We supply toys to large retail chains, which review their range every year. For next season we need a remote-controlled humanoid toy robot for children aged three and over. It should travel forwards and backwards, steer both ways, make a walking movement with legs and arms, play sounds, light up and respond to a hand held in front of it. Children will pose its arms and hands. A pose must hold, and a forced arm should give way before it breaks.

The chains ask for new accent colours each season, so a colour change must not need new tools. Bought parts should be ordinary types. The robot is used indoors on smooth floors and tables. Our existing infrared handset and charging lead are packed with it.

The maker is a contract toy factory with a tool room, plastics moulding, printing, welding and assembly lines. Its suppliers cover textiles, packaging, electronics, rubber, wire, sheet metal, die casting, turned and headed parts.

| Target | Value |
|---|---|
| Yearly volume | 100,000 |
| Height | at most 290 mm |
| Width, arms hanging | at most 230 mm |
| Depth, feet together | at most 100 mm |
| Mass | at most 550 g |
| Speed on a smooth floor | 0.15 to 0.3 m/s |
| Supply | 3.7 V rechargeable, 2 W average |
| Play time | 1 h |
| Recharge | within 3 h, 5 V, at most 0.5 A |
| Charging plug | micro USB type B, overmould up to 10.6 × 8.5 mm |
| Handset | infrared, 38 kHz |
| Hand sensed | 80 mm in front |
| Load down on the head | 50 N |
| Sideways load on a hand or a foot | 20 N |
| Stands on a slope, arms hanging | 10° |
| Standards | EN 71-1, EN IEC 62115 |

---

**What the loads ask**

I expect 430 to 490 g, and use 490 g (4.8 N) below. Three cases size the structure:
- 20 N sideways on a boot, 10 mm above the floor, acts 117 mm below the hip: 2.3 N m.
- 20 N sideways on a hand acts 103 mm below the shoulder: 2.1 N m.
- 50 N on the head plus the weight puts 27 N on each leg.

**Decisions**

1. **Roll the boots; never lift them.** A robot that lifts its feet must first sway over one of them. That needs another drive and gives away slope margin. Here each boot has a driven wheel at the rear and a free roller 60 mm ahead of it. One shared motor would need a clutch to steer both ways, so each boot gets its own. Pulsing the motors in turn makes a walk.

2. **Keep the soles flat while the legs swing.** A stiff leg hinged at the hip would tip its boot with the stride. At 12° over a 60 mm wheelbase, one roller would lift 12 mm. So the thigh and a link behind it form a parallelogram between hip and shin, with pivots 31 mm apart. At ±12° each boot moves 6.4 mm forward and back. The bores have 0.08 mm play on their pins, which lets the torso pitch by about 1°.

3. **Let the legs drive everything else.** A steel peg in each thigh, 10 mm ahead of the hip, enters a fork of a see-saw in the pelvis. The legs must then swing in opposition, and a 2.1 N spring centres them when the boots are off the floor and the arms hang. The same peg works a rod to a crank at the shoulder. It moves 2.1 mm, which on an 8 mm crank swings the arm 15°. The crank points to the rear, so the arm swings against the leg on its own side. Motors in the arms would do this too, but would need wires through the shoulders.

4. **Stand the motor in the shin.** A size 130 motor is 25 mm long and fits upright in the shin. The first mesh must then turn a corner. A worm would do that, but loses more to friction, and the cell must last an hour. I use a crown gear and three spur stages: 8:24, 10:26, 10:26 and 10:24, or 48.7:1.
   - At 9,000 rpm the speed range allows 35:1 to 69:1 on a 22 mm wheel. This ratio gives 185 rpm and 0.21 m/s, or about 0.17 m/s at the 3.2 V to which the controller holds the motors.
   - At 0.7 N mm and 65% efficiency a wheel gets 22 N mm, or 2.0 N at the tyre. It carries about 1.5 N, so it grips to about 1.2 N at a friction of 0.8. Grip is the limit, not the motor.
   - A stalled motor gives 70 N mm at the axle: 12 N on the last teeth, about 22 MPa in acetal.
   - The gears run in their own greased box, which can be tested before the leg is closed.

5. **Hang the legs on steel.** If one hip pin took the whole 2.3 N m, it would see 300 MPa in its 4.3 mm shank and about 330 MPa where it is 4 mm thick. A moulded stub would break, so the pins are hardened steel. They are pressed into one ABS frame across the pelvis. Over 17 mm of bore the pressure peaks near 12 MPa.

6. **Let arms slip.** Between hub and arm sits a ring of 12 face teeth under a spring, estimated to slip at 90 N mm. An arm of about 50 g held level needs some 30 N mm. Slipping puts 90/8 = 11 N on the rod, which buckles near 42 N (I = 7.3 mm⁴, L = 69 mm). Elbows, wrists and thumbs hold by O-rings. At the elbow a 1 mm cord has 0.8 mm of room, so the squeeze comes from the shape and not from a tightened screw.

7. **Put the cell in the back.** 720 mAh at 3.7 V is 2.7 Wh, or 1.3 h at 2 W. A cell of 600 mAh would be 1.5 mm thinner, but would last only 0.9 h at 2 W once it had lost a fifth. Charging at 0.35 A takes two hours plus the taper. A hatch needs a tool and a captive screw under EN IEC 62115, so the screw's waist runs in a tapped hole of the cover. The charging window is 12.6 × 9 mm. The chest sensor works at 56 kHz, so its receiver can reject the handset's 38 kHz.

8. **Split each shell so that its contents can be laid into an open half.** Legs part side to side, because their pins run across. Torso and head part front to back, because their boards face that way. Walls are 1.6 mm, and edges meet in a 0.7 mm lip behind a 0.2 mm seam line. Welded seams would need fewer parts, but a leg could not be repaired; I use thread-forming screws.

9. **Mould the accents separately.** Paint needs masks and wears at the edges. Fifteen blue pieces change colour with the granulate. Eight are staked; the others are trapped between parts or hung on pegs.

**Making**

- Shells, hands, trim, knuckles, hip frame, gearboxes, wheels: injection-moulded ABS. 100,000 a year carries the tools, and one moulding holds bosses, ribs and ornament. It asks for draft and even walls.
- Gears, hubs, rods, links, see-saw: moulded acetal, for running without much wear.
- Visor and chest window: moulded polycarbonate. Tyres: moulded TPE, stretched onto the rims.
- Axles, pegs and special pins: cold-headed and zinc plated; the hip pins are also hardened.
- Three springs, coiled from spring steel.
- Four circuit boards, assembled outside.
- Bought: motors, cell, speaker, switch, connectors, plain pins, O-rings, clips, screws.
- Hands, thumbs, knuckles, hubs, gearboxes and wheels are the same left and right.

**Assembly and service**

1. Stake the trim. Build and test both gearboxes.
2. Lay gearbox, roller and pins into the outer shin. Add outer thigh, link, hip pins and peg.
3. Put the motor's plug through the inner thigh, close the leg, and hang the arm's rod on its peg. Press both legs into the hip frame, which keeps the rods on. One clip secures each leg.
4. Build each arm from the hand upward.
5. Fill the front torso half: window, boards, see-saw, arms, legs, head. The rods snap onto the cranks. Speaker and switch board go into the rear half.
6. Plug in the harness, test, close the back with six screws, then fit cell and cover.

The motor wires pass a slotted rib in the shin, so the bending knee does not work their solder joints. No wires enter the arms. Removing the back gives access to the switch and main boards, and to the chest board once arms, legs and main board are out. The eye board lies in the helmet.

**Check against the brief**

- Volume: the processes suit it; not costed.
- Height 260 mm, width 205 mm, depth 90 mm: met.
- Mass 430 to 490 g by estimate: met on paper, to be weighed.
- Speed about 0.17 m/s at the motor's rated load: to be tested. Running free at 13,000 rpm on 3.7 V it would give 0.31 m/s, just over the limit. So the controller pulses the motors down to an average of 3.2 V at most, even on a full cell: 0.31 × 3.2/3.7 = 0.27 m/s running free. That leaves a tenth at either limit for motors that run fast or slow. Speed also falls with the cell's voltage, and moves are timed without encoders, so they drift.
- Supply 3.7 V: met. Average of 2 W: to be tested; without a pause it takes 0.7 A × 3.7 V = 2.6 W, so the controller must add pauses.
- Play time 1.3 h with a new cell, if the average is 2 W: to be tested. Driving without a pause takes about 0.7 A and empties the cell in just over an hour; 600 mAh would last some 50 minutes. Once the cell has lost a fifth it still gives 1.07 h at 2 W, but only some 50 minutes without a pause. Its 9 mm make the raised back 1.6 mm deeper.
- Recharge about 2 h plus taper, at 0.35 A: to be tested.
- Plug: the window clears it by 0.25 mm a side in height; the socket isn't in the model yet; its height must be set and the plug's seat tested.
- Handset at 38 kHz, through the smoked visor: to be tested. Hand at 80 mm: to be tested.
- Head, 50 N: the wheel's 2 mm axle seat sees 18 N × 4.9 mm / 0.785 mm³ = 110 MPa, or 170 MPa if the wheel takes the leg's whole 27 N; cold-drawn C10C yields above 300 MPa, so it is safe. Neck and shells are to be tested.
- Hand, 20 N: the 10 mm hub sees about 22 MPa. In the upper arm two walls, 6.1 mm apart, hold the knuckle's tang 84 mm above the load: 20 N × 84/6.1 + 20 N = 295 N on the lower one. A 7 mm tang in 1.4 mm walls would see about 49 MPa on its edges, more than ABS stands. So the tang is 9 mm deep and the walls are 2 mm thick, at the risk of sink marks: 295 N on 6 × 2 mm is about 25 MPa, without help from the flanges. The arm grips only about 3 mm of the hub, and the rest goes through the socket's rim. To be tested.
- Foot, 20 N: the hip pins hold, with 330 MPa where class 10.9 yields above 900 MPa. The frame's bending at its clip window has to be worked out; the leg shells are to be tested.
- Slope: with the centre of mass 115 mm up and over the legs, the heel skid 36 mm behind gives 17° less 5° of rocking, so about 12°; to be tested. Whether the gears' drag stops it rolling down has to be worked out. With both arms straight back I estimate only 5°.
- Poses that hold, and arms that give way: to be tested. One level arm puts 30/8 × 12 = 45 N mm on the see-saw, whose spring returns about 10: lifted, the robot may let it sink 15°, so that spring must be stronger, as far as the wheels can still swing the legs against it. Sideways no joint slips; one is needed, or the buyer's word on 20 N.
- Steering, walking, sounds and lights: motors, linkage and speaker are drawn, the eye lamps not yet; to be tested.
- Standards: to be tested. Accent colours without new tools: met.
- Ordinary bought parts: met except for the cell, which must give a high current and have its own thermal cut-off. The knee and roller pins are longer than ISO 2338 lists for their diameters, so they are made to a drawing, like the elbow pins. For the buyer to answer: may the cell be a special type?

One more trade-off: the head and chest plugs are identical, and so are the two motors' plugs, so each pair can be swapped. The test before closing must catch that. Different plugs must rule it out before release.

design.py (build123d, millimetres) builds the pieces and their assembly, and ends with product, the parts list, where each made piece names the folder of its shop programs. Its other words: bodies: what moves as one, the first standing still; joins: how the copies of a body hold; joints: a tree, each at 0 in the pose drawn; stops: copies that meet at the end of a range; loops: pins that close a linkage; couples: gears, screws, belts and cables; followers: pushed along until they touch; rolls: how it runs on the floor; springs: their two ends; cables: drawn only; order: each copy with the way it comes from, and how far; show: about six seconds of the product at work; along: threaded on before the wire is fixed; carries: the load of its use; yearly: how many are made in a year; spec: the ratings, loads, sizes and flows of such a product; drives: what moves each axis; tools: tool points with their payload. Part 1 of 4:

FILE: design.py
"""Remote-controlled humanoid toy robot that slides and walks on two driven boots.

Every moulded piece is drawn as it lies in its mould: the parting on z = 0 and the pull along z. On shells y points up
the robot, so that their sizes along y are heights above the floor. Left and right are the robot's own.
"""

import math
from functools import cache, partial

from build123d import *


# ---- Shells and their screws
WALL = 1.6
SEAM = 0.1  # the outer edge of each half stands back from the parting by this, and shows as a line
LIP_H, LIP_PLAY = 0.7, 0.1  # the half with the screw wells reaches this far past the parting, and seats in a rebate of the other
DRAFT, PIN_DRAFT, BORE_DRAFT = 1.5, 0.75, 0.55
PLAY = 0.2  # between moulded faces that run
PIVOT_PLAY = 0.08  # of the legs' bores on their steel pins: the link's two eyes leave the torso under 1 degree of pitch
KNURL_FIT = 0.02  # by this a bore in ABS is smaller than a knurled pin as drawn; the rolled crests stand 0.1 proud and bite 0.2 more
RIB = 1.2
SCREW_D, SCREW_L, SCREW_SHORT, HEAD_D, HEAD_H = 2.3, 8, 6, 4.4, 1.9  # thread-forming pan head
BOSS_D, PILOT_D, CLEAR_D = 5, 1.9, 2.5
WELL_D, WELL_BORE, WELL_FLOOR, WELL_CUP = 7.4, 5, 1.6, 1  # the cup at a well's end locates the boss
STAKE_D, STAKE_HEAD, STAKE_H, STAKE_LAND = 2.2, 3.6, 0.8, 4.8  # pegs of the blue trim
TRIM = 1.2  # thickness of the blue trim
LINE_W, LINE_DEEP = 1, 0.5  # panel lines
FLANK = 30  # slope of the sides of raised panels

# ---- Helmet. Rows: height, half width, depth to the front, depth to the back
HEAD_ROWS = [(211.5, 13, 18.5, 14), (217, 17, 21.5, 17.5), (222.5, 20.7, 23, 20), (228, 22.3, 23.5, 21.5), (234.5, 22.5, 23, 22),
             (241, 22, 21.8, 21.5), (248.5, 20.3, 19.3, 19.3), (253, 17.7, 16.3, 16), (257, 12, 10, 9.8)]
HEAD_FULL = 2.6
# height, half width, depth to the front, depth to the back, bevel across, bevel in depth
CREST_ROWS = [(236, 15, 24.7, 19.5, 3.8, 9), (249, 17, 22, 20.5, 5.8, 9), (255, 16.4, 18.5, 17, 5.4, 8.5), (260, 11.8, 12, 11, 2.5, 3)]
CREST_PANEL = [(7, 243), (8.5, 256)]  # half outlines run upward and are mirrored
CHIN_PANEL = [(4.8, 215), (6.2, 222.8)]
VISOR_WINDOW = [(11.8, 223.6), (15, 231), (16, 238), (15.2, 243), (14, 243.8), (11.1, 238.2)]
VISOR_RIM = [(12.6, 222.4), (16.2, 230.6), (17.2, 238), (16.4, 245), (12.6, 245), (10.2, 239.4)]
VISOR_SINK, VISOR_T, VISOR_SEAT = 1.9, 1.2, 9  # the seat is the depth of its tabs
EYE_SCREWS = [(0, 218.5), (0, 244.5)]
HELMET_SCREWS = [(-12.5, 250, 2), (12.5, 250, 2)]  # x, height, depth at which boss and well meet
EAR_Z, EAR_D, EAR_X, EAR_T, EAR_STEM, EAR_SEAT = 234, 16, 22.8, 2.2, 4, 19.8
NECK_FLOOR, NECK_W = 208.5, 14
NECK_ROWS = [(NECK_FLOOR + 0.1, 13.6, 15, 12.5, 3.5, 5), (217, 13.6, 15, 12.5, 3.5, 5)]
NECK_STEM, NECK_FLANGE = (8, 7), (11, 10)  # half width and depth

# ---- Torso. Rows: height, half width, depth to the front, depth to the back
CHEST_ROWS = [(157, 22, 25.5, 16), (164.5, 35, 27, 19), (168.5, 41.5, 28.3, 21), (173.5, 45.5, 29.8, 22.5), (180.5, 48.2, 31, 24), (190, 49, 31, 24.5),
              (200, 48.5, 28.5, 23.5), (208, 47.4, 24.5, 21.5), (214.5, 45, 19.5, 18), (219, 37, 16, 15), (225, 25.5, 11, 11)]
WAIST_ROWS = [(148, 28, 19.8, 17.8), (160, 31.3, 21.6, 18.4), (173, 34.5, 23.2, 19)]
PELVIS_ROWS = [(110, 15, 13, 14), (111.5, 18, 16.5, 18), (114.5, 19.4, 19.5, 21.5), (120, 19.7, 21.6, 23.8), (130, 19.7, 22.4, 24), (147, 19.7, 22.6, 24)]
CHEST_FULL, WAIST_FULL, PELVIS_FULL = 3, 3.2, 6
BELT_ROWS = [(142, 33.5, 23.4, 21, 5.5, 7), (144, 34.4, 24.2, 21.6, 5.5, 7.5), (151, 34.4, 24.2, 21.6, 5.5, 7.5), (153.4, 32, 23.6, 21, 4.5, 7)]
BELT_PANEL = [(0, 144.6), (21, 147), (23, 152.5)]
NECK_WELL = [(NECK_W, NECK_FLOOR), (27, 231)]
COLLAR_PAD, COLLAR_PAD_DEPTH = [(22, 210.5), (39.5, 204.5), (41.3, 217), (27, 226), (22, 222)], (23.5, 20)
COLLAR_TRIM = [(0, 194.2), (19.8, 201.3), (21.2, 212), (14.2, 203.6)]
COLLAR_STAKES = [(-9, 200.7, 23.5), (9, 200.7, 23.5)]  # x, height, depth of the land that the head bears on
WAIST_TRIM = [(15, 153.7), (40, 153.7), (40, 165.3), (23, 163.5), (19.8, 166.2), (15, 167.8), (11.8, 161.3), (15.6, 158.4)]
BACK_TRIM = [(24.8, 153.7), (40, 153.7), (40, 165.3), (24.8, 164)]
WAIST_STAKE, BACK_STAKE = (20.5, 158.7, 15.5), (26.9, 159.5, 8.5)
GEM, GEM_STAKE = [(1, 160), (5.3, 164.2), (3.2, 167)], (0, 163.8, 23.3)
ABS_UPPER, ABS_LOWER = [(8, 153.6), (15, 155.3), (15.3, 158), (11.5, 160)], [(6, 148.2), (14.7, 152.3), (14.7, 157)]
ABS_DEPTH = 27.4
LENS_Z, LENS_D, LENS_FACE, LENS_SEAT = 179, 16.6, 31.6, 27.4
BEZEL, BEZEL_H = [(13, 169.5), (12.8, 181), (9.8, 188.3), (3.8, 191.8)], 1.4
CHEST_LINES = [[(43, 191.5), (27, 182), (18.5, 169.5)], [(25.5, 178), (26.5, 174.8), (34.5, 174.8), (39, 169.5)]]
PELVIS_PANEL, PELVIS_RIBS = [(12, 115.5), (12, 128.3), (6, 130.2)], [(-6.5, 121.5), (0, 124.3), (6.5, 121.5)]
PACK, PACK_DEPTH = [(16.5, 138), (18.5, 142.8), (24.4, 143.4), (24.4, 176), (26, 184), (23, 208)], 29.2  # raised back
TORSO_SCREWS = [(s * x, z, level) for s in (-1, 1) for x, z, level in ((33, 209.5, 9), (37, 176, 9), (28.3, 147.7, 9))]

# ---- Axes
LEG_X, HIP_Z, KNEE_Z, STRIDE = 36, 127, 96, 12
LINK_BACK, LINK_DOWN = 10.5, 6  # the link lies behind and below the thigh's own pivots
PEG_R, PEG_D, PEG_SHANK, PEG_END = 10, 3, 4, 10  # steel peg in each thigh that works rod and rocker
SHOULDER_X, SHOULDER_Z, SHOULDER_TILT = 51.5, 196, 4
CRANK_R, ROD_X, ROD_T, ROD_W = 8, 14, 2.8, 4  # the rod buckles at 42 N, and the detent slips at 11 N
ROD_HOOK, ROD_MOUTH, ROD_HEEL, ROD_KEEPER = 7.4, 2.6, (3.4, 4.6), (1.5, 1.6)  # its upper eye snaps onto the crank
FOREARM_AT, FOREARM_SPLAY, FOREARM_L = (22, -32.2), 10, 57  # its top, from the shoulder
ELBOW_UP, ELBOW_AHEAD, ELBOW_BEND = 3.8, 6, 60
WRIST_TURN, THUMB_OPEN = 90, 40

# ---- Inside the torso
HUB_D, HUB_BORE, HUB_RIB, SOCKET_R = 10, 10.2, -19, 15  # places along the hub count from the shoulder's face
ROCKER_ARM, ROCKER_T, ROCKER_TAIL, SPRING_POST_Z = 12, 4, 13, 157.5
SPRING_LUG_T, SPRING_LUG_R, SPRING_EYE = 1.2, 2, 1.8  # the rocker's tail is thinned for the spring's lower hook; a screw clamps the upper one on a boss
FRAME_SCREWS, FRAME_SEAT, FRAME_HALF = [(-8, 138), (8, 138)], 6, 20.4
FRAME_FLAT, FRAME_BACK, FRAME_WINDOW, WIRE_NOTCH = 4.5, 14.5, 3, 9  # its flats lie this far over and under each pin; the window is for the clips
MAIN_BOARD, MAIN_Z, MAIN_SEAT, MAIN_HOLES = (50, 35, 1.6), 186.5, 16.6, [(-21.5, 0), (21.5, 0)]
CHEST_BOARD, CHEST_SEAT, CHEST_HOLES = (34, 16.6, 1.2), 22.6, [(-13.5, 0), (13.5, 0)]
SWITCH_BOARD, SWITCH_Z, SWITCH_SEAT, SWITCH_HOLES = (32, 18, 1.2), 129.5, 16.4, [(-12.5, 0), (12.5, 0)]
SWITCH_AT, USB_AT, LAMP_AT = (0, 4.5), (0, -4), (8.5, -5.5)  # on the switch board
USB_WINDOW = (12.6, 9)  # takes the overmould of a micro USB type B plug, 10.6 by 8.5 at most
EYE_BOARD, EYE_BOARD_T, EYE_Z = [(5, -16.5), (5, -11), (13, -6), (13, 9), (5, 12), (5, 16.5)], 1.2, 231.5
# Sockets on the main board, as seen from behind: place, ways, pitch. Wire holes on the other boards: middle of the row
SOCKETS = {"left motor": ((-10, -13), 2, 2), "switch": ((0, -13.5), 4, 1.25), "right motor": ((10, -13), 2, 2), "cell": ((20.8, -12.5), 2, 2.5),
           "chest": ((-14, 13.5), 5, 1.25), "eye": ((-2.5, 13.5), 5, 1.25), "speaker": ((10.5, 13.5), 2, 1.25)}
# By pitch: length beyond the contacts, from y, to y, height, height with the plug
SOCKET_SIZES, SOCKET_WALL, PLUG_GRIP = {1.25: (3, -1.15, 2.05, 4.2, 5.7), 2: (3.9, -2.8, 1.7, 6, 8), 2.5: (4.9, -3.4, 2.35, 7, 9.8)}, 0.5, 0.03
SOCKET_KINDS, CELL_SOCKET = {1.25: "Molex PicoBlade 1 A", 2: "JST PH 2 A", 2.5: "JST XH 3 A"}, SOCKET_SIZES[SOCKETS["cell"][2]]
SWITCH_WIRES, CHEST_WIRES, EYE_WIRES, WIRE_PITCH, WIRE_D = (-10.5, 6.6), (11.6, 6.4), (0, -7), 2, 0.9
SPEAKER_Z, SPEAKER_SEAT, CLAMP_R, CLAMP_TURN, CLAMP_T = 190.5, 25, 17.8, 45, 2
FOAM_PAD, PAD_GAP = (10, 6, 1.5), 1  # squeezed between clamp and magnet
SPEAKER_SLOTS = [(-8, 12), (-4, 19), (0, 22), (4, 19), (8, 12)]  # height from its middle, length
CELL, POCKET, POCKET_Z, CELL_SHIFT = (40, 25, 9), (42.5, 27, 10.7), 159.5, 0.75  # 2 free at its leads' end, and a tenth of its thickness to swell
NICHE_X, NICHE, LEAD_HOLE = 16.7, (8.6, 26, 6.4), (7.8, 6)  # under the cell, for its plug; a JST XH plug passes the hole
TAPE = (24, 18, 0.8)
COVER, COVER_T, COVER_SCREW_Z = [(4.4, 137.7), (5.2, 144.6), (22.5, 144.6), (22.5, 179.2)], 1.4, 142.4
# The cover's screw is captive, as EN IEC 62115 asks: its thread is screwed through the cover's tapped hole, and its waist then runs free in that
COVER_SCREW_D, COVER_PITCH, COVER_SCREW_L, COVER_THREAD_L, COVER_WAIST, COVER_HEAD = 2.5, 0.45, 8, 3, 1.8, (5, 2.1)
NUT_FLATS, NUT_T, NUT_FLOOR = 5, 2, 1.2  # ISO 4032 M2.5, pressed in from inside
HOOK_X, HOOK_W, HOOK_T, HOOK_TOE = 18.2, 4, 1.3, 2

HUB_NECK, HUB_COLLAR, HUB_CORE, CRANK_AT, CRANK_T, EYE_D = 8, 13, 5, -38.3, 2.6, 6.2
CRANK_PIN_L = 4.2
JOURNAL_D, FRAME_EAR = 5.2, (13.5, 141.5, 2.2)  # the rocker's pivot; half width, top and thickness of the frame's ear
SLIDER = (5, 3.4, 11, 6)  # knob and flange
BAFFLE_D, BAFFLE_WALL_X = 16, 3.4  # the receiver module stands between its two walls

# ---- Arm, measured from the middle of the shoulder's face, x outward
BLOCK = [(-0.9, 17.2, 3.8), (12.5, 21, 9), (20.4, 18.5, 5), (28.6, -8, 0), (1.4, -16.2, 0)]  # x, y, corner radius
BLOCK_DEPTH, BLOCK_EDGE = 15.5, 3
CUFF_AT, CUFF_TURN = (19.8, -24.2), 17
CUFF_ROWS = [(0, -12.7, 12.7, 11.5), (5.5, -13.6, 15, 12.3), (9, -14.2, 14.6, 12.6), (16, -13, 12.4, 12.8), (23, -9, 9, 12.8)]  # height, from x, to x, depth
CUFF_BAND, CUFF_BAND_DEPTH = [(4.4, -20.5), (24.4, -13.5), (22.6, -7), (20.8, -7.6), (22.1, -12.6), (3.9, -18.9)], 14  # frames a slot under the block
BADGE_AT, BADGE_D, BADGE_ARROW = (12.5, 0.5), 13.5, [(7.3, 12.8), (13.8, 12.8), (9.7, 8.6)]
UPPER_ARM_SCREWS = [(13, 13.5, 3), (17, -8.2, 3)]
PLATE_AT, PLATE_TURN, PLATE_HALF = (24.5, 5.25), 17.2, 7.5  # middle of the block's outer side
PLATE = [(0.1, 12.5), (3.2, 11.5), (3.6, -11), (4.6, -15), (3.9, -17.3), (2, -17.3), (0.1, -11)]
PLATE_TABS = [5.5, -6]
TEETH, TOOTH_H, CLUTCH_D, CLUTCH_AT, RING_T, SPIGOT_D, SPIGOT_END = 12, 0.8, 15, 5.8, 2.2, 5, 16.3  # detent
DETENT_SPRING = (0.6, 7, 3, 12)  # wire, outside, active coils, free length: 9 N, so that an arm clicks on at 90 N mm
CENTRING_SPRING = (0.45, 4, 14, 14.5)  # the free length is inside its two hooks; it pulls with 2.1 N
KNUCKLE_HALF, KNUCKLE_R, KNUCKLE_BACK, BLADE_HALF = 9.5, 3.5, 13, 5.3
ELBOW_NOSE = (4.2, 5.4)  # the stop bears over this stretch ahead of the pin, above the gauntlet's front wall
TANG, TANG_CORE, TANG_FLANGE, BULKHEAD_T = 9, 2.6, (11.4, 1.5), 2  # a box section, cored from both sides
BULKHEAD_UP, UPPER_TANG, LOWER_TANG = 7.4, 15.5, 15.3  # from the elbow's axis; a second bulkhead holds each tang's end
WASHER = (2.7, 8, 0.8)  # ISO 7093 M2.5
ELBOW_RING, THUMB_RING = (3.5, 1), (2.5, 1)  # O-rings that hold elbows and thumbs; they stand clear of the pins
RING_SEAT, FRICTION_GAP, LEAD_IN = 0.6, 0.2, 0.4  # each lies in a seat this deep, and a cheek with a lead-in squeezes it by a fifth
GAUNTLET_ROWS = [(-52, -17.5, 18, 15.5), (-49, -20.2, 20.8, 17.6), (-42, -20.8, 22, 18.3), (-30, -19.6, 20.8, 17.5), (-15, -16.8, 17.4, 15.3), (-2.5, -14.5, 14.5, 13.2), (0, -12.7, 12.7, 11.6)]
SCOOP_ROWS = [(-44, -18, 20.6, 15.4), (-30, -17, 19.8, 15.2), (-15, -15.3, 16.5, 13.8), (-3, -13.4, 13.4, 12)]
SCOOPS = [[(-9.5, -7), (-11, -21), (-15, -30.5), (-25, -37), (-25, -7)], [(14, -11), (25, -11), (25, -28.5), (16.5, -27)]]
GAUNTLET_LINE = [(-11.6, -24), (-8.8, -19), (-7, -14), (-4.5, -12), (4, -12), (6.5, -14), (9.5, -22), (13, -26.5), (16.8, -27.5)]  # the edge of the tongue on its front
WRIST_ROWS = [(-FOREARM_L, -16, 16, 13.8), (-52, -16.4, 16.4, 14.1), (-46, -16.6, 16.6, 14.2)]
ARM_FULL = 3
FOREARM_SCREWS = [(0, -16.8, 3), (0, -42, 3)]
WRIST_D, WRIST_L, WRIST_FLANGE, WRIST_LUG = 7, 1.8, 10.5, 4
O_RING, O_RING_AT, O_RING_SQUEEZE = (4, 1.5), 4.6, 0.22  # bore and cord; it gives the wrist its friction
# along the hand, half width, height of its back, bevel across, bevel in height
HAND_ROWS = [(-28, 12.2, -12, 0.8, 0.6), (-25.6, 12.7, 2, 1.4, 1.5), (-22, 13, 6, 1.8, 2), (-17, 13, 7.6, 2, 2), (-10, 10.7, 7.6, 1.8, 2), (-0.3, 9.9, 7, 1.8, 2)]
HAND_PANEL, FINGER_TIP, PALM, FINGER_PITCH = [(7.5, -15.5), (8.8, -13), (7.3, -2)], -14, -2, 6
HAND_RING_AT, HAND_RING_D = (-13.5, 2), 5  # a ring on each side of the hand
THUMB_AT, THUMB_W, THUMB_ROOM, THUMB_PIN_L, THUMB_HUB = (-6.5, 1.5), 8, 15.6, 20, 6.4
THUMB = [(0, 2), (-5.6, 1.2), (-7.8, 0.3), (-8, -5.5), (-6, -8.8), (-3.55, -8.8), (-3.55, -6.2), (-4.8, -4.6), (-4.6, -2.2), (0, -1.5)]

# ---- Leg, seen from the robot's left: x to the rear
THIGH = [(-16.5, KNEE_Z, 0), (6, KNEE_Z, 0), (17.5, 101, 0), (17.5, 140.7, 13), (-16.5, 140.7, 13)]
THIGH_IN, THIGH_OUT, THIGH_SLOPE, THIGH_EDGE = 15.3, 13.4, 7.5, 3  # the outer side slopes, and has this depth half way up
THIGH_PANELS = [(-17.8, 96.2, 118.5, 7.6), (-19, 97.3, 110.5, 5.9)]  # front, bottom, top, half width
THIGH_PLATE, THIGH_PLATE_T = [(-7, 112, 1.5), (9, 112, 1.5), (8, 131, 4), (3, 136.5, 3), (-7, 136.5, 3)], 2.4
THIGH_STAKES = [(2, 116, 10.5), (3, 133.5, 8.3)]
THIGH_SCREWS = [(-8.5, 112.5, 1), (-5.8, 133.2, 1)]
WIRE_HOLE = (6.5, 133, 7.6)  # the motor's JST PH plug is put through it before the thigh is closed
KNEE_DISC_R, KNEE_IN, KNEE_OUT, KNEE_BARREL = 10.7, 12.3, 18.6, 5.2
PIN_D, PIN_BORE, KNEE_PIN_L, LINK_PIN_L, LINK_T = 3, 3.2, 32, 28, 3.8
HIP_PIN_D, HIP_SHANK, COLLAR_D, COLLAR_T = 4, 4.3, 6, 1.6  # the thicker shank is tight in the mouth of the frame's bore
HIP_KNURL, HIP_SEAT = (3.5, 8.5), 3.92  # from the robot's middle: here each hip pin's knurl bites into the frame's bore, which tapers to this
HIP_PIN_END, CLIP_AT, HIP_STEP, PIN_TAIL = 0.5, 2.2, 16.5, 46  # along a hip pin, from the robot's middle
CLIP, CLIP_MOUTH, CLIP_TURN = (3.2, 7, 0.6), 2.8, 45  # E-clip DIN 6799: groove, outside, thickness
SHIN_ROWS = [(37, -21.5, 26.5, 21.5), (43, -23, 28, 24.3), (52, -23, 28, 25), (67.5, -21.5, 26, 24.2), (81, -19.5, 22.5, 21.8), (89, -18, 20.3, 19.2), (95, -16, 18, 16.3)]
BOOT_ROWS = [(2, -51.5, 36.5, 27.4), (6, -52.5, 37.5, 28), (14, -52, 37.5, 27.7), (20, -49.5, 36.5, 27), (25, -43.5, 35, 26.2), (32, -32, 33, 25.2), (38, -22, 29.5, 23.5), (46, -10, 20, 17)]
SHIN_FULL, BOOT_FULL = 2.8, 4.6
SHIN_TOP = [(-30, 90), (-9, 93.6), (9, 93.6), (30, 91.5)]
ANKLE_AT, ANKLE_R, ANKLE_OUT = (5, 35.5), 17, 30
TAB_ROWS = [(24, -39.5, -15, 9.5), (30.5, -38.3, -15, 10.6), (39, -27.5, -10, 13.6), (48.5, -25.3, -10, 9.8), (52, -21.5, -10, 9.2)]
INSTEP, INSTEP_H = [(-50, 27), (-39, 20), (-6, 27.5), (-6, 42), (-30, 42)], 1.1
TOE_LINE = [(-47, 17.5), (-41, 11), (-24, 13.5), (-6, 21.5)]
KNEE_PAD_ROWS = [(62.4, 5.8, 2.6), (66, 7.6, 4.2), (82, 10.2, 5), (89, 11, 5), (97.2, 6.8, 2.8)]  # height, half width, depth
KNEE_PAD_DIMPLE, KNEE_PAD_BEVEL = [(3.6, 66.6), (5.3, 72)], (2.4, 1.7)
PLINTH = -22.4
KNEE_PAD_PEGS, KNEE_PAD_PEG_IN, FIN_EDGE = [72, 84], 5.2, 3.6
HEEL_SKID, SKID_HALF = (33.6, 35.8, 1.3, 3), 6  # it catches the robot when that rocks back; play and the tyre's give take 0.5 of its height
WIRE_GRIP = (4.5, 79, 3.6)  # a slotted rib keeps the knee's bending from the motor's terminals
SHIN_SCREWS = [(-10, 60, 8), (-29, 9.5, 10), (27.6, 25.5, 6), (14, 78, 5)]

# ---- Foot drive
WHEEL_AT, WHEEL_D, RIM_D, WHEEL_W, WHEEL_OUT, TYRE_STRETCH = (21, 11), 22, 18, 8, 10, 0.2
IDLER_AT, IDLER_D, IDLER_W, IDLER_PIN_L = (-39, 6), 12, 14, 45
MODULE, SHIFT, BACKLASH = 0.5, 0.35, 0.06  # backlash comes off each tooth
MOTOR_TEETH, CROWN_TEETH, SMALL_TEETH, LARGE_TEETH, AXLE_TEETH = 8, 24, 10, 26, 24
TRAIN_TURNS = (135, 180, 80)  # from the axle to each next shaft
SHAFT_D, SHAFT_BORE, SHAFT_PRESS, SHAFT_L = 2, 2.15, 1.94, 16
AXLE_D, AXLE_BORE, AXLE_COLLAR, AXLE_L = 2.5, 2.6, 2.9, 27.5  # the wheel's seat is thinner, so that its knurl passes the bearing without touching
CROWN_D, CROWN_CLEAR = 14, 0.35
CROWN_BACK, CROWN_ROOT, CROWN_TOP, CROWN_HUB, CROWN_END = -4.1, -2.75, -1.75, 2.9, 6.9
LARGE_W, SMALL_W, SECOND_AT, THIRD_AT = 2.6, 4.3, 3.5, -0.4  # where wheel and pinion of each meet
AXLE_GEAR = (1, 4.5, 7)  # from the gearbox's middle into its base: teeth from, teeth to, hub's end
THRUST_AT, THRUST_D = (4.1, -20), 2  # posts on both sides of the axle gear: radius and angle from the axle
MOTOR_D, MOTOR_FLATS, MOTOR_L, MOTOR_SHAFT, MOTOR_BOSS, PINION_W, PINION_GAP = 20.1, 15.1, 25, 9, (6.1, 1.6), 4.5, 4.2  # size 130 motor
GEARBOX = [(13, 2.6, 3), (29.5, 2.6, 4), (29.5, 14, 3), (23.2, 23.5, 2), (23.2, 34, 2), (19.4, 37, 1), (19.4, 65.7, 2), (-4.2, 65.7, 2), (-4.2, 36, 1), (-9.5, 27, 3), (-9.5, 17.5, 3), (0, 8, 3), (12, 8, 1)]
GEARBOX_HALF, GEARBOX_WALL = 9.2, 1.5
GEARBOX_SCREWS, GEARBOX_PEGS = [(-3.8, 23.5, LIP_H), (17.5, 30.5, LIP_H)], [(0, 14), (7.6, 56)]

MOTOR_CAP_BOSS, TERMINAL_X, TERMINAL_L = (10, 2.3), 6.6, 4  # the rear bearing of an FA-130 motor

# ---- Speaker and slide switch as sold
SPEAKER_D = 28  # outside diameter
SPEAKER_H = 5  # depth over all
SPEAKER_RIM = 2  # width of the gasket on the rim
SPEAKER_RIM_H = 0.6  # gasket thickness
SPEAKER_TRAY = 2.6  # basket depth, rim to floor
SPEAKER_FLOOR = 22  # diameter of the basket's floor
SPEAKER_CUP = 13.5  # magnet cup diameter
SPEAKER_VENT = 2.2  # vents in the floor
SLIDE_SWITCH_L = 8.6  # body length along the travel
SLIDE_SWITCH_W = 4.4  # body width
SLIDE_SWITCH_H = 4.5  # body height, along the lever
SLIDE_SWITCH_TURN = 0  # 0: lever up from the board, 90: lever level with the board
SLIDE_SWITCH_MID = 2.25  # height of the body's middle above the board
SLIDE_SWITCH_LEVER = 4  # how far the lever stands out
SLIDE_SWITCH_LEVER_X = 2  # lever size along the travel
SLIDE_SWITCH_LEVER_Y = 1.5  # lever size across
SLIDE_SWITCH_TRAVEL = 2  # travel from one position to the next
SLIDE_SWITCH_WAYS = 2  # positions
SLIDE_SWITCH_PINS = [[-2, 0], [0, 0], [2, 0]]  # pins' places on the board, x and y
SLIDE_SWITCH_PEGS = [-4.1, 4.1]  # x of the frame's solder legs, if it has them
SLIDE_SWITCH_PIN = 0.6  # pin width

# ---------------------------------------------------------------- shapes that the pieces are built from


def tan(degrees):
    return math.tan(math.radians(degrees))


def polar(at, r, degrees):
    return at[0] + r * math.cos(math.radians(degrees)), at[1] + r * math.sin(math.radians(degrees))


def both(half):
    """A whole outline from its right half."""
    return [*half, *[(-p[0], *p[1:]) for p in reversed(half) if p[0]]]


def flipped(points):
    return [(-p[0], *p[1:]) for p in points]


def rect(x0, x1, y0, y1):
    return [(x0, y0), (x1, y0), (x1, y1), (x0, y1)]


def outline(points, z, inset=0, r=0):
    """A closed wire at height z, moved inward by inset. A third number of a point is its own corner radius."""
    turn = math.copysign(1, sum(a[0] * b[1] - a[1] * b[0] for a, b in zip(points, [*points[1:], points[0]])))
    corners = []
    for k, point in enumerate(points):
        before, here, after = (Vector(p[0], p[1], z) for p in (points[k - 1], point, points[(k + 1) % len(points)]))
        a, b = (here - before).normalized(), (after - here).normalized()
        mitre = Vector(0, 0, turn).cross(a + b) / (1 + a.dot(b))
        here, radius = here + mitre * inset, point[2] if len(point) > 2 else r
        if radius:
            convex = math.copysign(1, a.cross(b).Z * turn)
            radius = max(radius - convex * inset, 0.3)
            reach = radius * math.sqrt(mitre.length**2 - 1)
            corners.append((here - a * reach, here + mitre.normalized() * convex * radius * (mitre.length - 1), here + b * reach))
        else:
            corners.append((here,))
    edges = []
    for corner, following in zip(corners, [*corners[1:], corners[0]]):
        edges += [Edge.make_three_point_arc(*corner)] if len(corner) == 3 else []
        edges.append(Edge.make_line(corner[-1], following[0]))
    return Wire(edges)


def pad(points, z0, z1, inset=0, draft=1.0, r=0, bevel=None):
    """The outline at z0, drawn to z1 and narrowing by the draft; bevel is (across, along) at the far end."""
    levels = [(z0, 0), (z1, 0)] if bevel is None else [(z0, 0), (z1 - math.copysign(bevel[1], z1 - z0), 0), (z1, bevel[0])]
    return Solid.make_loft([outline(points, z, inset + more + abs(z - z0) * tan(draft), r) for z, more in levels], ruled=True)


def slab(points, half, inset=0, r=0, bevel=None):
    """The outline on the parting, drawn both ways with draft."""
    levels = [(0, 0), (half, 0)] if bevel is None else [(0, 0), (half - bevel[1], 0), (half, bevel[0])]
    levels = [(-z, more) for z, more in levels[:0:-1]] + levels
    return Solid.make_loft([outline(points, z, inset + more + abs(z) * tan(PIN_DRAFT), r) for z, more in levels], ruled=True)


def cushion(solid, edge):
    """The solid with the edge of its top face rounded."""
    return solid.fillet(edge, max(solid.faces(), key=lambda face: face.normal_at().Z).edges())


def post(at, tip, root, d, draft=PIN_DRAFT):
    """A round post or core pin along z: d across at its tip, thickening toward its root."""
    plane = Plane((at[0], at[1], tip), z_dir=(0, 0, root - tip))
    if not draft:
        return Solid.make_cylinder(d / 2, abs(root - tip), plane)
    return Solid.make_cone(d / 2, d / 2 + abs(root - tip) * tan(draft), abs(root - tip), plane)


def rib(points, tip, root, r=0):
    """A rib along z: the outline at its tip, thickening toward its root."""
    return pad(points, tip, root, draft=-PIN_DRAFT, r=r)


def box(x0, x1, y0, y1, z0, z1):
    return Solid.make_box(x1 - x0, y1 - y0, z1 - z0, Plane((x0, y0, z0)))


def bar(start, way, length, d):
    """A plain cylinder from a point along a direction."""
    return Solid.make_cylinder(d / 2, length, Plane(start, z_dir=way))


def turned(profile, axis=Axis.Z):
    """A solid of revolution from (radius, place along the axis)."""
    spot = {(0, 0, 1): lambda r, s: (r, 0, s), (1, 0, 0): lambda r, s: (s, r, 0), (0, 1, 0): lambda r, s: (r, s, 0)}[tuple(axis.direction)]
    return Solid.revolve(Face(Wire.make_polygon([spot(*p) for p in profile])), 360, axis)


def drum(y, x0, x1, r, floor):
    """The upper half of a barrel along x, with draft on both ends."""
    return common(bar((x0 - 1, y, 0), (1, 0, 0), x1 - x0 + 2, 2 * r), pad(rect(x0, x1, y - r - 2, y + r + 2), floor, r + 1))


def stroke(points, width):
    """The outline of a line of that width through the points."""
    ways = [(Vector(b) - Vector(a)).normalized() for a, b in zip(points, points[1:])]
    sides = [Vector(0, 0, 1).cross(a + b) / (1 + a.dot(b)) * width / 2 for a, b in zip([ways[0], *ways], [*ways, ways[-1]])]
    return [(p[0] + k * s.X, p[1] + k * s.Y) for k in (1, -1) for p, s in list(zip(points, sides))[::k]]


def whole(shapes):
    solids = [solid for shape in (shapes if isinstance(shapes, list) else [shapes]) for solid in shape.solids()]
    return solids[0] if len(solids) == 1 else Compound(solids)


def union(first, *others):
    return whole(first.fuse(*others)) if others else first


def less(first, *others):
    return whole(first.cut(*others)) if others else first


def common(first, second):
    return whole(first.intersect(second))


def pair(shape):
    return [shape, shape.mirror(Plane.YZ)]


def floor_of(inset):
    """A half body starts at the seam; the room inside it reaches past the parting."""
    return -LIP_H if inset > 0 else SEAM


def layer(body, top):
    """What lies between the seam and that height."""
    return common(body, box(-100, 100, -100, 300, SEAM, top))


def rebate(form, wall=WALL):
    """The room for the other half's lip. form gives this half's body, moved in by any depth."""
    return common(form((wall - LIP_PLAY) / 2), box(-100, 100, -100, 300, -SEAM, LIP_H))


def lip(form, wall=WALL):
    """What fills the rebate in that body, turned over; it is hollowed together with its shell."""
    return common(layer(form(0), LIP_H + 2 * SEAM), form((wall + LIP_PLAY) / 2)).mirror(Plane.XY.offset(SEAM))


def half_bore(start, way, length, d):
    """A half shell's share of a bore along the parting; its sides run on through the lip."""
    r, plane = d / 2, Plane(start, x_dir=Vector(0, 0, 1).cross(Vector(way)), z_dir=way)
    sides = Wire.make_polygon([(r, 0), (r + 0.05, -2 * LIP_H), (-r - 0.05, -2 * LIP_H), (-r, 0)], close=False)
    return plane * Solid.extrude(Face(Wire([*sides.edges(), Edge.make_three_point_arc((-r, 0), (0, r), (r, 0))])), (0, 0, length))


def smoothed(rows, steps=24):
    """Many rows on curves that pass through the given ones and never overshoot them."""
    spans = [math.hypot(b[0] - a[0], max(abs(v - u) for u, v in zip(a[1:4], b[1:4]))) for a, b in zip(rows, rows[1:])]
    rates = [[(v - u) / h for u, v in zip(a, b)] for a, b, h in zip(rows, rows[1:], spans)]
    slopes = [rates[0], *([2 * p * q / (p + q) if p * q > 0 else 0 for p, q in zip(a, b)] for a, b in zip(rates, rates[1:])), rates[-1]]
    fine = []
    for k, h in enumerate(spans):
        for t in (i / steps for i in range(steps)):
            fine.append([(1 + 2 * t) * (1 - t) ** 2 * a + t * (1 - t) ** 2 * h * p + t * t * (3 - 2 * t) * b + t * t * (t - 1) * h * q
                         for a, b, p, q in zip(rows[k], rows[k + 1], slopes[k], slopes[k + 1])])
    return [*fine, list(rows[-1])]


def row_at(rows, y):
    a, b = next(((a, b) for a, b in zip(rows, rows[1:]) if y <= b[0]), rows[-2:])
    return [u + (v - u) * (y - a[0]) / (b[0] - a[0]) for u, v in zip(a, b)]


def inset_row(rows, y, inset):
    """The row at y, with both sides and the depth moved in square to the surface."""
    near = [(row_at(rows, y + inset * math.sin(k * math.pi / 24)), inset * math.cos(k * math.pi / 24)) for k in range(-11, 12)]
    least, most = (min, max) if inset >= 0 else (max, min)
    return [y, most(r[1] + e for r, e in near), least(r[2] - e for r, e in near), least(r[3] - e for r, e in near), *row_at(rows, y)[4:]]


def lofted(rows, sections, ruled):
    """Lofts the sections (x, z) of the rows; they lean toward the middle, so that both ends have draft."""
    middle, lean = (rows[0][0] + rows[-1][0]) / 2, 2 * tan(1) / (rows[-1][0] - rows[0][0])
    wires = []
    for row, section in zip(rows, sections):
        points = [Vector(x, row[0] + (middle - row[0]) * lean * z, z) for x, z in section]
        wires.append(Wire.make_polygon(points) if ruled else Wire([Edge.make_spline(points, parameters=list(range(len(points)))), Edge.make_line(points[-1], points[0])]))
    return Solid.make_loft(wires, ruled)


def sculpt(rows, full, inset=0, open_ends=(False, False), count=14):
    """A smooth half body through rows (y, x0, x1, depth). full: 2 is an ellipse, 6 nearly square. An open end lets the room run out."""
    fine, floor = smoothed(rows), floor_of(inset)
    y0, y1 = rows[0][0] + (-inset if open_ends[0] else inset), rows[-1][0] - (-inset if open_ends[1] else inset)
    dense = [inset_row(fine, y0 + (y1 - y0) * k / 120, inset) for k in range(121)]
    runs = [0]
    for a, b in zip(dense, dense[1:]):
        runs.append(runs[-1] + math.hypot(b[0] - a[0], max(abs(v - u) for u, v in zip(a[1:], b[1:]))))
    rows = [row_at([[s, *row] for s, row in zip(runs, dense)], runs[-1] * k / (count - 1))[1:] for k in range(count)]
    sections = []
    for k, (y, x0, x1, depth) in enumerate(rows):
        a, b = rows[max(k - 1, 0)], rows[min(k + 1, count - 1)]
        steep = min(math.hypot(1, max(abs(b[1] - a[1]), abs(b[2] - a[2])) / (b[0] - a[0])), 4)
        section = []
        for c, s in (polar((0, 0), 1, 180 * i / 16) for i in range(17)):
            reach = (abs(c) ** full + abs(s) ** full) ** (-1 / full)
            rise = (depth - floor) * s * reach
            section.append(((x0 + x1) / 2 + ((x1 - x0) / 2 - tan(DRAFT) * steep * (rise + floor)) * c * reach, floor + rise))
        sections.append(section)
    return lofted(rows, sections, False)


def facets(rows, inset=0, floor=None):
    """A half body with flat faces through rows (y, x0, x1, depth, bevel across, bevel in depth)."""
    floor = floor_of(inset) if floor is None else floor
    y0, y1 = rows[0][0] + inset, rows[-1][0] - inset
    rows = [inset_row(rows, y, inset) for y in (y0, *(r[0] for r in rows[1:-1] if y0 + 1 < r[0] < y1 - 1), y1)]
    sections = []
    for y, x0, x1, depth, across, along in rows:
        across, along = (v * max(1 - 0.6 * inset / min(across, along), 0.3) for v in (across, along))
        lean = (depth - along - floor) * tan(DRAFT)
        sections.append([(x1, floor), (x1 - lean, depth - along), (x1 - lean - across, depth), (x0 + lean + across, depth), (x0 + lean, depth - along), (x0, floor)])
    return lofted(rows, sections, True)


def centred(rows, back):
    """Rows of the front or the back half of a body that is the same left and right."""
    return [(r[0], -r[1], r[1], r[2 + back], *r[4:]) for r in rows]


def relief(body, points, height, level, r=0, below=3):
    """A panel with sloping sides that stands out of a body's surface; it has its outline at that level."""
    rise = below + height + 1.1
    return common(Pos(0, 0, height) * body, pad(points, 5, level - below + rise, -below * tan(FLANK), 0, r, (rise * tan(FLANK), rise)))


def recess(body, points, deep=LINE_DEEP, start=5):
    """What is cut away for a sunk panel or a panel line."""
    return less(pad(points, start, 40, draft=0), Pos(0, 0, -deep) * body)


def boss(at, tip, d=BOSS_D, pilot=PILOT_D):
    """A boss that stands on a shell's inside and is cored down to its wall, with a lead-in."""
    return Pos(at[0], at[1], tip) * turned([(pilot / 2 + 0.25, 0), (d / 2 - 0.3, 0), (d / 2, 0.3), (d / 2 + 40 * tan(PIN_DRAFT), 40), (pilot / 2 - 40 * tan(BORE_DRAFT), 40), (pilot / 2, 0.3)])


def well(screw):
    """The body of a screw well; it reaches past the parting to its boss."""
    return Pos(*screw[:2]) * Rot(0, 0, 180 * (screw[0] < 0)) * post((0, 0), -screw[2] - WELL_CUP, 40, WELL_D)


def well_end(screw):
    return common(well(screw), box(screw[0] - 9, screw[0] + 9, screw[1] - 9, screw[1] + 9, -20, 1))


def well_bore(screw):
    """The driver's way in, the screw's hole, and the cup that takes the boss."""
    cup = BOSS_D / 2 + 0.1
    return Pos(screw[0], screw[1], -screw[2]) * turned([(0, -WELL_CUP - 1), (cup, -WELL_CUP - 1), (cup, 0), (CLEAR_D / 2, 0), (CLEAR_D / 2, WELL_FLOOR), (WELL_BORE / 2, WELL_FLOOR),
                                                        (WELL_BORE / 2 + 50 * tan(PIN_DRAFT), 50), (0, 50)])


def stake(at, top, upset=True):
    """A trim peg with its head as staked against the land, or as moulded."""
    if upset:
        return Pos(at[0], at[1]) * turned([(0, at[2] - STAKE_H), (STAKE_HEAD / 2, at[2] - STAKE_H), (STAKE_HEAD / 2, at[2]), (STAKE_D / 2, at[2]), (STAKE_D / 2, top), (0, top)])
    return post(at, at[2] - STAKE_H * (STAKE_HEAD / STAKE_D) ** 2, top, STAKE_D, 0)


def stake_land(at):
    return post(at, at[2], 40, STAKE_LAND)


def stake_hole(at):
    return post(at, at[2] - 1, 40, STAKE_D + 0.15, 0)


def other_hand(piece):
    with BuildPart() as mirrored:
        add(piece)
        mirror(about=Plane.YZ, mode=Mode.REPLACE)
    return mirrored.part


# ---------------------------------------------------------------- head


@cache
def dome(back, inset=0):
    return sculpt(centred(HEAD_ROWS, back), HEAD_FULL, inset)


@cache
def crest(back, inset=0):
    return facets(centred(CREST_ROWS, back), inset)


def neck_bore(inset):
    """The way for the wires through the neck."""
    return pad(rect(-NECK_STEM[0], NECK_STEM[0], NECK_FLOOR - 10, NECK_FLOOR + 9), -1, NECK_STEM[1] - inset, inset)


@cache
def head_form(back, inset=0):
    collar = facets(centred(NECK_ROWS, back), inset)
    if inset:
        return union(dome(back, inset), crest(back, inset), collar, neck_bore(inset))
    under = NECK_FLOOR - WALL - PLAY
    stem = pad(rect(-NECK_STEM[0], NECK_STEM[0], under - 1, NECK_FLOOR + 1), SEAM, NECK_STEM[1])  # square, so the head can't turn
    flange = pad(rect(-NECK_FLANGE[0], NECK_FLANGE[0], under - WALL, under), SEAM, NECK_FLANGE[1], draft=PIN_DRAFT)
    ear_seats = [drum(EAR_Z, *span, EAR_D / 2 - 0.6, SEAM) for span in ((-EAR_X, -EAR_SEAT), (EAR_SEAT, EAR_X))]
    return union(dome(back), crest(back), collar, stem, flange, *ear_seats)


def ear_notches():
    return [half_bore((side * (EAR_SEAT - 1), EAR_Z, 0), (side, 0, 0), 8, EAR_STEM + PLAY) for side in (-1, 1)]


def ear_lands():
    return [rib(rect(x, x + 5, EAR_Z - 4, EAR_Z + 4), -2, 20) for x in (EAR_SEAT, -EAR_SEAT - 5)]


def make_helmet_front():
    with BuildPart() as helmet:
        add(head_form(False))
        add(relief(dome(False), both(CHIN_PANEL), 0.8, HEAD_ROWS[2][2] - 0.7, below=5))
        add(recess(crest(False), both(CREST_PANEL)), mode=Mode.SUBTRACT)
        bosses = [boss(screw, screw[2]) for screw in HELMET_SCREWS] + [boss(screw, VISOR_SEAT + VISOR_T) for screw in EYE_SCREWS]
        add(less(head_form(False, WALL), *bosses, *ear_lands()), mode=Mode.SUBTRACT)
        add(rebate(partial(head_form, False)), mode=Mode.SUBTRACT)
        add([pad(both(VISOR_WINDOW), VISOR_SEAT, 30, draft=0), *ear_notches()], mode=Mode.SUBTRACT)
    return helmet.part


def make_helmet_rear():
    with BuildPart() as helmet:
        add([head_form(True), lip(partial(head_form, False))])
        add(less(head_form(True, WALL), *map(well, HELMET_SCREWS), *ear_lands()), mode=Mode.SUBTRACT)
        add([*map(well_end, HELMET_SCREWS)])
        add([*map(well_bore, HELMET_SCREWS), *ear_notches()], mode=Mode.SUBTRACT)
    return helmet.part


def visor_form(inset=0):
    return common(dome(False, VISOR_SINK + inset), pad(both(VISOR_RIM), VISOR_SEAT - inset, 30, inset))


def make_visor():
    with BuildPart() as visor:
        add(visor_form())
        add(pad(rect(-3.5, 3.5, EYE_SCREWS[0][1] - 3, EYE_SCREWS[1][1] + 3), VISOR_SEAT, VISOR_SEAT + VISOR_T, r=2))  # tabs
        add(visor_form(VISOR_T), mode=Mode.SUBTRACT)
        with Locations(*[(x, y, VISOR_SEAT) for x, y in EYE_SCREWS]):
            Cylinder(CLEAR_D / 2, 4 * VISOR_T, mode=Mode.SUBTRACT)
    return visor.part


def make_ear_cap():
    """Its axis lies along x; the stem and its flange are caught between the helmet halves."""
    wall = EAR_X - EAR_SEAT + PLAY
    with BuildPart() as cap:
        with BuildSketch():
            with BuildLine():
                Polyline((EAR_T - 1, EAR_D / 2), (0.3, EAR_D / 2), (0, EAR_STEM / 2), (-wall, EAR_STEM / 2), (-wall - 0.1, EAR_STEM / 2 + 1.4), (-wall - 1.2, EAR_STEM / 2 + 1.4), (-wall - 1.4, 0), (EAR_T, 0))
                ThreePointArc((EAR_T, 0), (EAR_T - 0.3, EAR_D / 4), (EAR_T - 1, EAR_D / 2))
            make_face()
        revolve(axis=Axis.X)
    return cap.part


# ---------------------------------------------------------------- torso

SHOULDER = Pos(SHOULDER_X, SHOULDER_Z)
HUB = Rot(0, 0, SHOULDER_TILT)  # within the shoulder's frame
CLAMP_SCREWS = [polar((0, SPEAKER_Z), CLAMP_R, turn - CLAMP_TURN) for turn in (0, 180)]
POCKET_FLOOR = PACK_DEPTH - POCKET[2]
NICHE_FLOOR = POCKET_FLOOR - NICHE[2]
LEAD_HOLE_Z = POCKET_Z + NICHE[1] / 2 - LEAD_HOLE[1] / 2 - 0.3
POCKET_OUTLINE = rect(-POCKET[0] / 2, POCKET[0] / 2, POCKET_Z - POCKET[1] / 2, POCKET_Z + POCKET[1] / 2)
NUT_SEAT = PACK_DEPTH - COVER_THREAD_L - PLAY - NUT_FLOOR
ROCKER_FACE = PEG_R - ROCKER_T / 2


def on_board(holes, z):
    return [(x, z + y) for x, y in holes]


@cache
def chest(back, inset=0):
    return sculpt(centred(CHEST_ROWS, back), CHEST_FULL, inset, count=18)


@cache
def waist(back, inset=0):
    return sculpt(centred(WAIST_ROWS, back), WAIST_FULL, inset, count=4)


@cache
def pelvis(back, inset=0):
    return sculpt(centred(PELVIS_ROWS, back), PELVIS_FULL, inset)


@cache
def torso_form(back, inset=0):
    floor = floor_of(inset)
    trim_pockets = pair(pad([(max(x, PACK[1][0]) if x > 30 else PACK[1][0], z) for x, z in BACK_TRIM] if back else WAIST_TRIM, -2, 40, -inset - 0.15, draft=-1))
    bodies = [waist(back, inset), pelvis(back, inset), facets(centred(BELT_ROWS, back), inset),
              *pair(pad(COLLAR_PAD, floor, COLLAR_PAD_DEPTH[back] - inset, inset, bevel=(2.8, 3.4))),
              *pair(SHOULDER * HUB * drum(0, -14, -inset, SOCKET_R - inset, floor))]
    if back:
        bodies.append(pad(both(PACK), floor, PACK_DEPTH - inset, inset, bevel=(1.2, 1.2)))
    elif inset:
        bodies.append(pad(both([(7, 149.2), (13.6, 153), (13.6, 156.5), (10.5, 160), (10.5, 163.5)]), floor, ABS_DEPTH - 1.4 - inset, inset))
    else:
        bodies += [pad(both(ABS_UPPER), 10, ABS_DEPTH + 0.4, draft=0, bevel=(1.5, 1.5)), pad(both(ABS_LOWER), 10, ABS_DEPTH - 0.4, draft=0, bevel=(1.6, 2))]
    return less(union(less(chest(back, inset), *trim_pockets), *bodies), pad(both(NECK_WELL), -2, 40, -inset, draft=-1))


def hub_ribs():
    return pair(SHOULDER * HUB * rib(rect(HUB_RIB - 0.7, HUB_RIB + 0.7, -8, 8), -2, 40))


def torso_notches(back):
    """Openings along the parting: shoulder bores, the neck, and the ways for frame, pegs and wires at the hips."""
    seat = HIP_Z - LINK_DOWN * back  # the notch's upper and lower faces take the frame's flats
    hip = [(seat + FRAME_FLAT, FRAME_BACK + PLAY if back else PEG_R + PEG_SHANK / 2 + 0.5), *[(WIRE_HOLE[1] + 3.6, WIRE_NOTCH)] * back]
    hip = union(*[pad(rect(16, 22, seat - FRAME_FLAT, top), -1, depth, draft=BORE_DRAFT) for top, depth in hip])
    return [*pair(SHOULDER * HUB * half_bore((HUB_RIB - 3, 0, 0), (1, 0, 0), 4 - HUB_RIB, HUB_BORE)), *pair(hip),
            pad(rect(-NECK_STEM[0], NECK_STEM[0], NECK_FLOOR - WALL - 1, NECK_FLOOR + 1), -1, NECK_STEM[1] + PLAY, -PLAY)]


def front_stakes():
    return [*COLLAR_STAKES, GEM_STAKE, WAIST_STAKE, *flipped([WAIST_STAKE])]


def make_torso_front():
    body, hips, face = chest(False), pelvis(False), BELT_ROWS[1][2]
    with BuildPart() as torso:
        add(torso_form(False))
        add([relief(body, both(BEZEL), BEZEL_H, LENS_FACE - 1.2, r=3), relief(hips, both(PELVIS_PANEL), 0.7, PELVIS_ROWS[3][2] + 0.3, below=3.4)])
        add([relief(hips, rect(x - 1.9, x + 1.9, PELVIS_PANEL[0][1] + 0.6, top), 1.4, PELVIS_ROWS[3][2] + 0.4, below=2.2) for x, top in PELVIS_RIBS])
        lines = [recess(body, stroke(side, LINE_W)) for line in CHEST_LINES for side in (line, flipped(line))]
        belt_panel = less(pad(both(BELT_PANEL), face - 0.6, face + 0.5, draft=-45), pad(both(ABS_LOWER), 10, 41, -0.05, draft=0))
        add([*lines, belt_panel, pad(rect(-LINE_W / 2, LINE_W / 2, ABS_UPPER[0][1] + 0.8, ABS_UPPER[-1][1] - 0.8), ABS_DEPTH, 40, draft=0)], mode=Mode.SUBTRACT)

        bosses = [boss(screw, screw[2]) for screw in TORSO_SCREWS] + [boss(screw, FRAME_SEAT) for screw in FRAME_SCREWS]
        bosses += [boss(screw, MAIN_SEAT) for screw in on_board(MAIN_HOLES, MAIN_Z)] + [boss(screw, CHEST_SEAT) for screw in on_board(CHEST_HOLES, LENS_Z)]
        pivot = union(boss((0, HIP_Z), ROCKER_FACE - PLAY, JOURNAL_D), less(post((0, HIP_Z), ROCKER_FACE + ROCKER_T + 0.1, 40, JOURNAL_D + 1.6), post((0, HIP_Z), 0, 41, JOURNAL_D - 1, 0)))
        pivot_ribs = [rib(rect(-RIB / 2, RIB / 2, HIP_Z + low, HIP_Z + high), ROCKER_FACE + ROCKER_T + 0.5, 40) for low, high in ((-20, -JOURNAL_D / 2), (JOURNAL_D / 2, ROCKER_TAIL))]
        spring_post = boss((0, SPRING_POST_Z), PEG_R + CENTRING_SPRING[0] / 2)
        lens_seat = post((0, LENS_Z), LENS_SEAT, 40, LENS_D + 2.8)
        reliefs = [post(screw, screw[2] + WELL_CUP + PLAY, -1, WELL_D + 3 * PLAY) for screw in TORSO_SCREWS[2::3]]  # clear the wells at the belt
        add(less(union(torso_form(False, WALL), *reliefs), *bosses, pivot, *pivot_ribs, spring_post, lens_seat, *hub_ribs(), *map(stake_land, front_stakes())), mode=Mode.SUBTRACT)
        add(rebate(partial(torso_form, False)), mode=Mode.SUBTRACT)
        add([post((0, LENS_Z), LENS_SEAT - 1, 40, LENS_D + PLAY, 0), *map(stake_hole, front_stakes()), *torso_notches(False)], mode=Mode.SUBTRACT)
    return torso.part


def niche(inset=0):
    return rect(NICHE_X - NICHE[0] / 2 + inset, NICHE_X + NICHE[0] / 2 - inset, POCKET_Z - NICHE[1] / 2 + inset, POCKET_Z + NICHE[1] / 2 - inset)


def cell_pocket(grow=0):
    return union(pad(POCKET_OUTLINE, POCKET_FLOOR - grow, 40, -grow, draft=-1), pad(niche(-grow), NICHE_FLOOR - grow, POCKET_FLOOR + 1, draft=-1))


def plug_stops():
    """Four ribs in the niche, between which the cell's plug and socket lie."""
    reach = CELL_SOCKET[4] / 2 + PLAY
    corner = rib(rect(2.4, NICHE[0] / 2 + 0.6, reach, reach + RIB), POCKET_FLOOR - 0.5, NICHE_FLOOR - 0.5)
    return [Pos(NICHE_X, POCKET_Z) * Rot(0, 0, turn) * stop for stop in pair(corner) for turn in (0, 180)]

def screw_channel(grow=0):
    """The thread of the undone cover screw lies in this, and slides out with the cover."""
    r = COVER_SCREW_D / 2 + 0.4 + grow
    return pad([(-r, PACK[0][1] - 1), (r, PACK[0][1] - 1), (r, COVER_SCREW_Z + r, r - 0.1), (-r, COVER_SCREW_Z + r, r - 0.1)], NUT_SEAT + NUT_FLOOR - grow, 40, draft=-1)


def hexagon(flats):
    return [polar((0, 0), flats / math.sqrt(3), turn) for turn in range(0, 360, 60)]


def nut_pocket():
    """It widens toward its mouth; the screw's hole goes through its floor."""
    pocket = pad(hexagon(NUT_FLATS - KNURL_FIT), NUT_SEAT, POCKET_FLOOR - WALL - 1, draft=-BORE_DRAFT)
    return Pos(0, COVER_SCREW_Z) * union(pocket, post((0, 0), NUT_SEAT - 1, PACK_DEPTH, COVER_SCREW_D + 2 * PLAY, 0))


def make_torso_rear():
    """Drawn as seen from behind"""
    spot = lambda at: (at[0], SWITCH_Z + at[1])
    with BuildPart() as torso:
        add([torso_form(True), lip(partial(torso_form, False))])
        pocket_walls = rib(rect(-PACK[2][0] + 0.8, PACK[2][0] - 0.8, PACK[2][1] + 0.4, POCKET_OUTLINE[2][1] + WALL), POCKET_FLOOR - WALL, 40)  # their foot joins the belt's floor
        niche_walls = rib(niche(-WALL), NICHE_FLOOR - WALL, POCKET_FLOOR)
        speaker_seat = Pos(0, SPEAKER_Z, SPEAKER_SEAT) * turned([(SPEAKER_D / 2 - 1.6, 3), (SPEAKER_D / 2 - 1.6, 0), (SPEAKER_D / 2 + 0.15, 0), (SPEAKER_D / 2 + 0.3, -1.5), (SPEAKER_D / 2 + 2.4, -1.5), (SPEAKER_D / 2 + 2.5, 3)])
        bosses = [boss(screw, SPEAKER_SEAT - SPEAKER_H - PAD_GAP) for screw in CLAMP_SCREWS] + [boss(screw, SWITCH_SEAT) for screw in on_board(SWITCH_HOLES, SWITCH_Z)]
        beside = ROD_X + ROD_T + 1.1  # a rib beside each rod's upper eye and one behind it keep it on the crank
        rod_guides = pair(union(rib(rect(beside, beside + WALL, SHOULDER_Z - 9, SHOULDER_Z + 3), HUB_NECK / 2 + 1.5, 40),
                                rib(rect(ROD_MID, beside + 0.5, ROD_TOP[1] - RIB / 2, ROD_TOP[1] + RIB / 2), CRANK_R + ROD_HOOK / 2 + 0.5, 40)))
        belt_ends = pair(rib(rect(TORSO_SCREWS[-1][0] - 2, 40, BELT_ROWS[0][0], BELT_ROWS[-1][0] - 0.8), -2, 40))  # tie the lowest wells to the wall
        nut_boss = post((0, COVER_SCREW_Z), NUT_SEAT - NUT_T - PLAY, 40, NUT_FLATS + 2 * WALL)
        stakes = [BACK_STAKE, *flipped([BACK_STAKE])]
        add(less(torso_form(True, WALL), *map(well, TORSO_SCREWS), pocket_walls, niche_walls, speaker_seat, nut_boss, *bosses, *rod_guides, *belt_ends, *hub_ribs(), *map(stake_land, stakes)), mode=Mode.SUBTRACT)
        add([*map(well_end, TORSO_SCREWS)])
        add([*map(well_bore, TORSO_SCREWS), cell_pocket(), screw_channel(), nut_pocket(), *map(stake_hole, stakes), *torso_notches(True)], mode=Mode.SUBTRACT)
        with BuildSketch(Plane.XY.offset(PACK_DEPTH - WALL - 0.3)):
            for up, length in SPEAKER_SLOTS:
                with Locations((0, SPEAKER_Z + up)):
                    SlotOverall(length, 1.8)
            with Locations(*[(side * HOOK_X, COVER[-1][1] + PLAY) for side in (-1, 1)]):
                Rectangle(HOOK_W + 2 * PLAY, HOOK_T + HOOK_TOE + 3 * PLAY, align=(Align.CENTER, Align.MAX))
        extrude(amount=4, mode=Mode.SUBTRACT)
        with BuildSketch(Plane.XY.offset(SWITCH_SEAT + 4)):
            with Locations(spot(SWITCH_AT)):
                RectangleRounded(SLIDER[0] + SLIDE_SWITCH_TRAVEL + 4 * PLAY, SLIDER[1] + 2 * PLAY, 0.5)
            with Locations(spot(USB_AT)):
                RectangleRounded(*USB_WINDOW, 1.5)
            with Locations(spot(LAMP_AT)):
                Circle(1)
        extrude(amount=6, mode=Mode.SUBTRACT)
        with BuildSketch(Plane.XY.offset(NICHE_FLOOR + 0.5)):
            with Locations((NICHE_X, LEAD_HOLE_Z)):
                RectangleRounded(*LEAD_HOLE, 0.4)
        extrude(amount=-WALL - 1, mode=Mode.SUBTRACT)
        add(plug_stops())
    return torso.part


def chest_trim(points, stakes, upset):
    """A blue piece that lies on the chest, with pegs that are staked inside."""
    with BuildPart() as trim:
        add(common(Pos(0, 0, TRIM + 0.2) * chest(False), pad(both(points), 12, 40, draft=0)))
        add(Pos(0, 0, 0.03) * chest(False), mode=Mode.SUBTRACT)
        add([common(stake(at, 40, upset), Pos(0, 0, TRIM / 2) * chest(False)) for at in stakes])
    return trim.part


def make_collar_trim(upset=True):
    return chest_trim(COLLAR_TRIM, COLLAR_STAKES, upset)


def make_gem(upset=True):
    return chest_trim(GEM, [GEM_STAKE], upset)


def waist_trim(back, upset):
    with BuildPart() as trim:
        add(common(waist(back, -TRIM), pad(BACK_TRIM if back else WAIST_TRIM, -1, 40, draft=PIN_DRAFT)))
        add(Pos(0, 0, -0.01) * waist(back, -0.06), mode=Mode.SUBTRACT)
        add(common(stake(BACK_STAKE if back else WAIST_STAKE, 40, upset), waist(back, -TRIM / 2)))
    return trim.part


def make_left_waist_trim(upset=True):
    return waist_trim(False, upset)


def make_right_waist_trim(upset=True):
    return other_hand(waist_trim(False, upset))


def make_right_back_trim(upset=True):
    return waist_trim(True, upset)


def make_left_back_trim(upset=True):
    return other_hand(waist_trim(True, upset))


def make_chest_window():
    """Its flange lies on z = 0; it passes infrared."""
    r, top = LENS_D / 2, LENS_FACE - LENS_SEAT + 1
    with BuildPart() as window:
        with BuildSketch(Plane.XZ):
            with BuildLine():
                Polyline((r - 0.1, top - 0.5), (r, 1), (r + 1, 1), (r + 1, 0), (r - VISOR_T, 0), (r - VISOR_T - 0.1, top - VISOR_T - 0.35), (0, top - VISOR_T), (0, top))
                ThreePointArc((0, top), (r / 2, top - 0.13), (r - 0.1, top - 0.5))
            make_face()
        revolve(axis=Axis.Z)
    return window.part
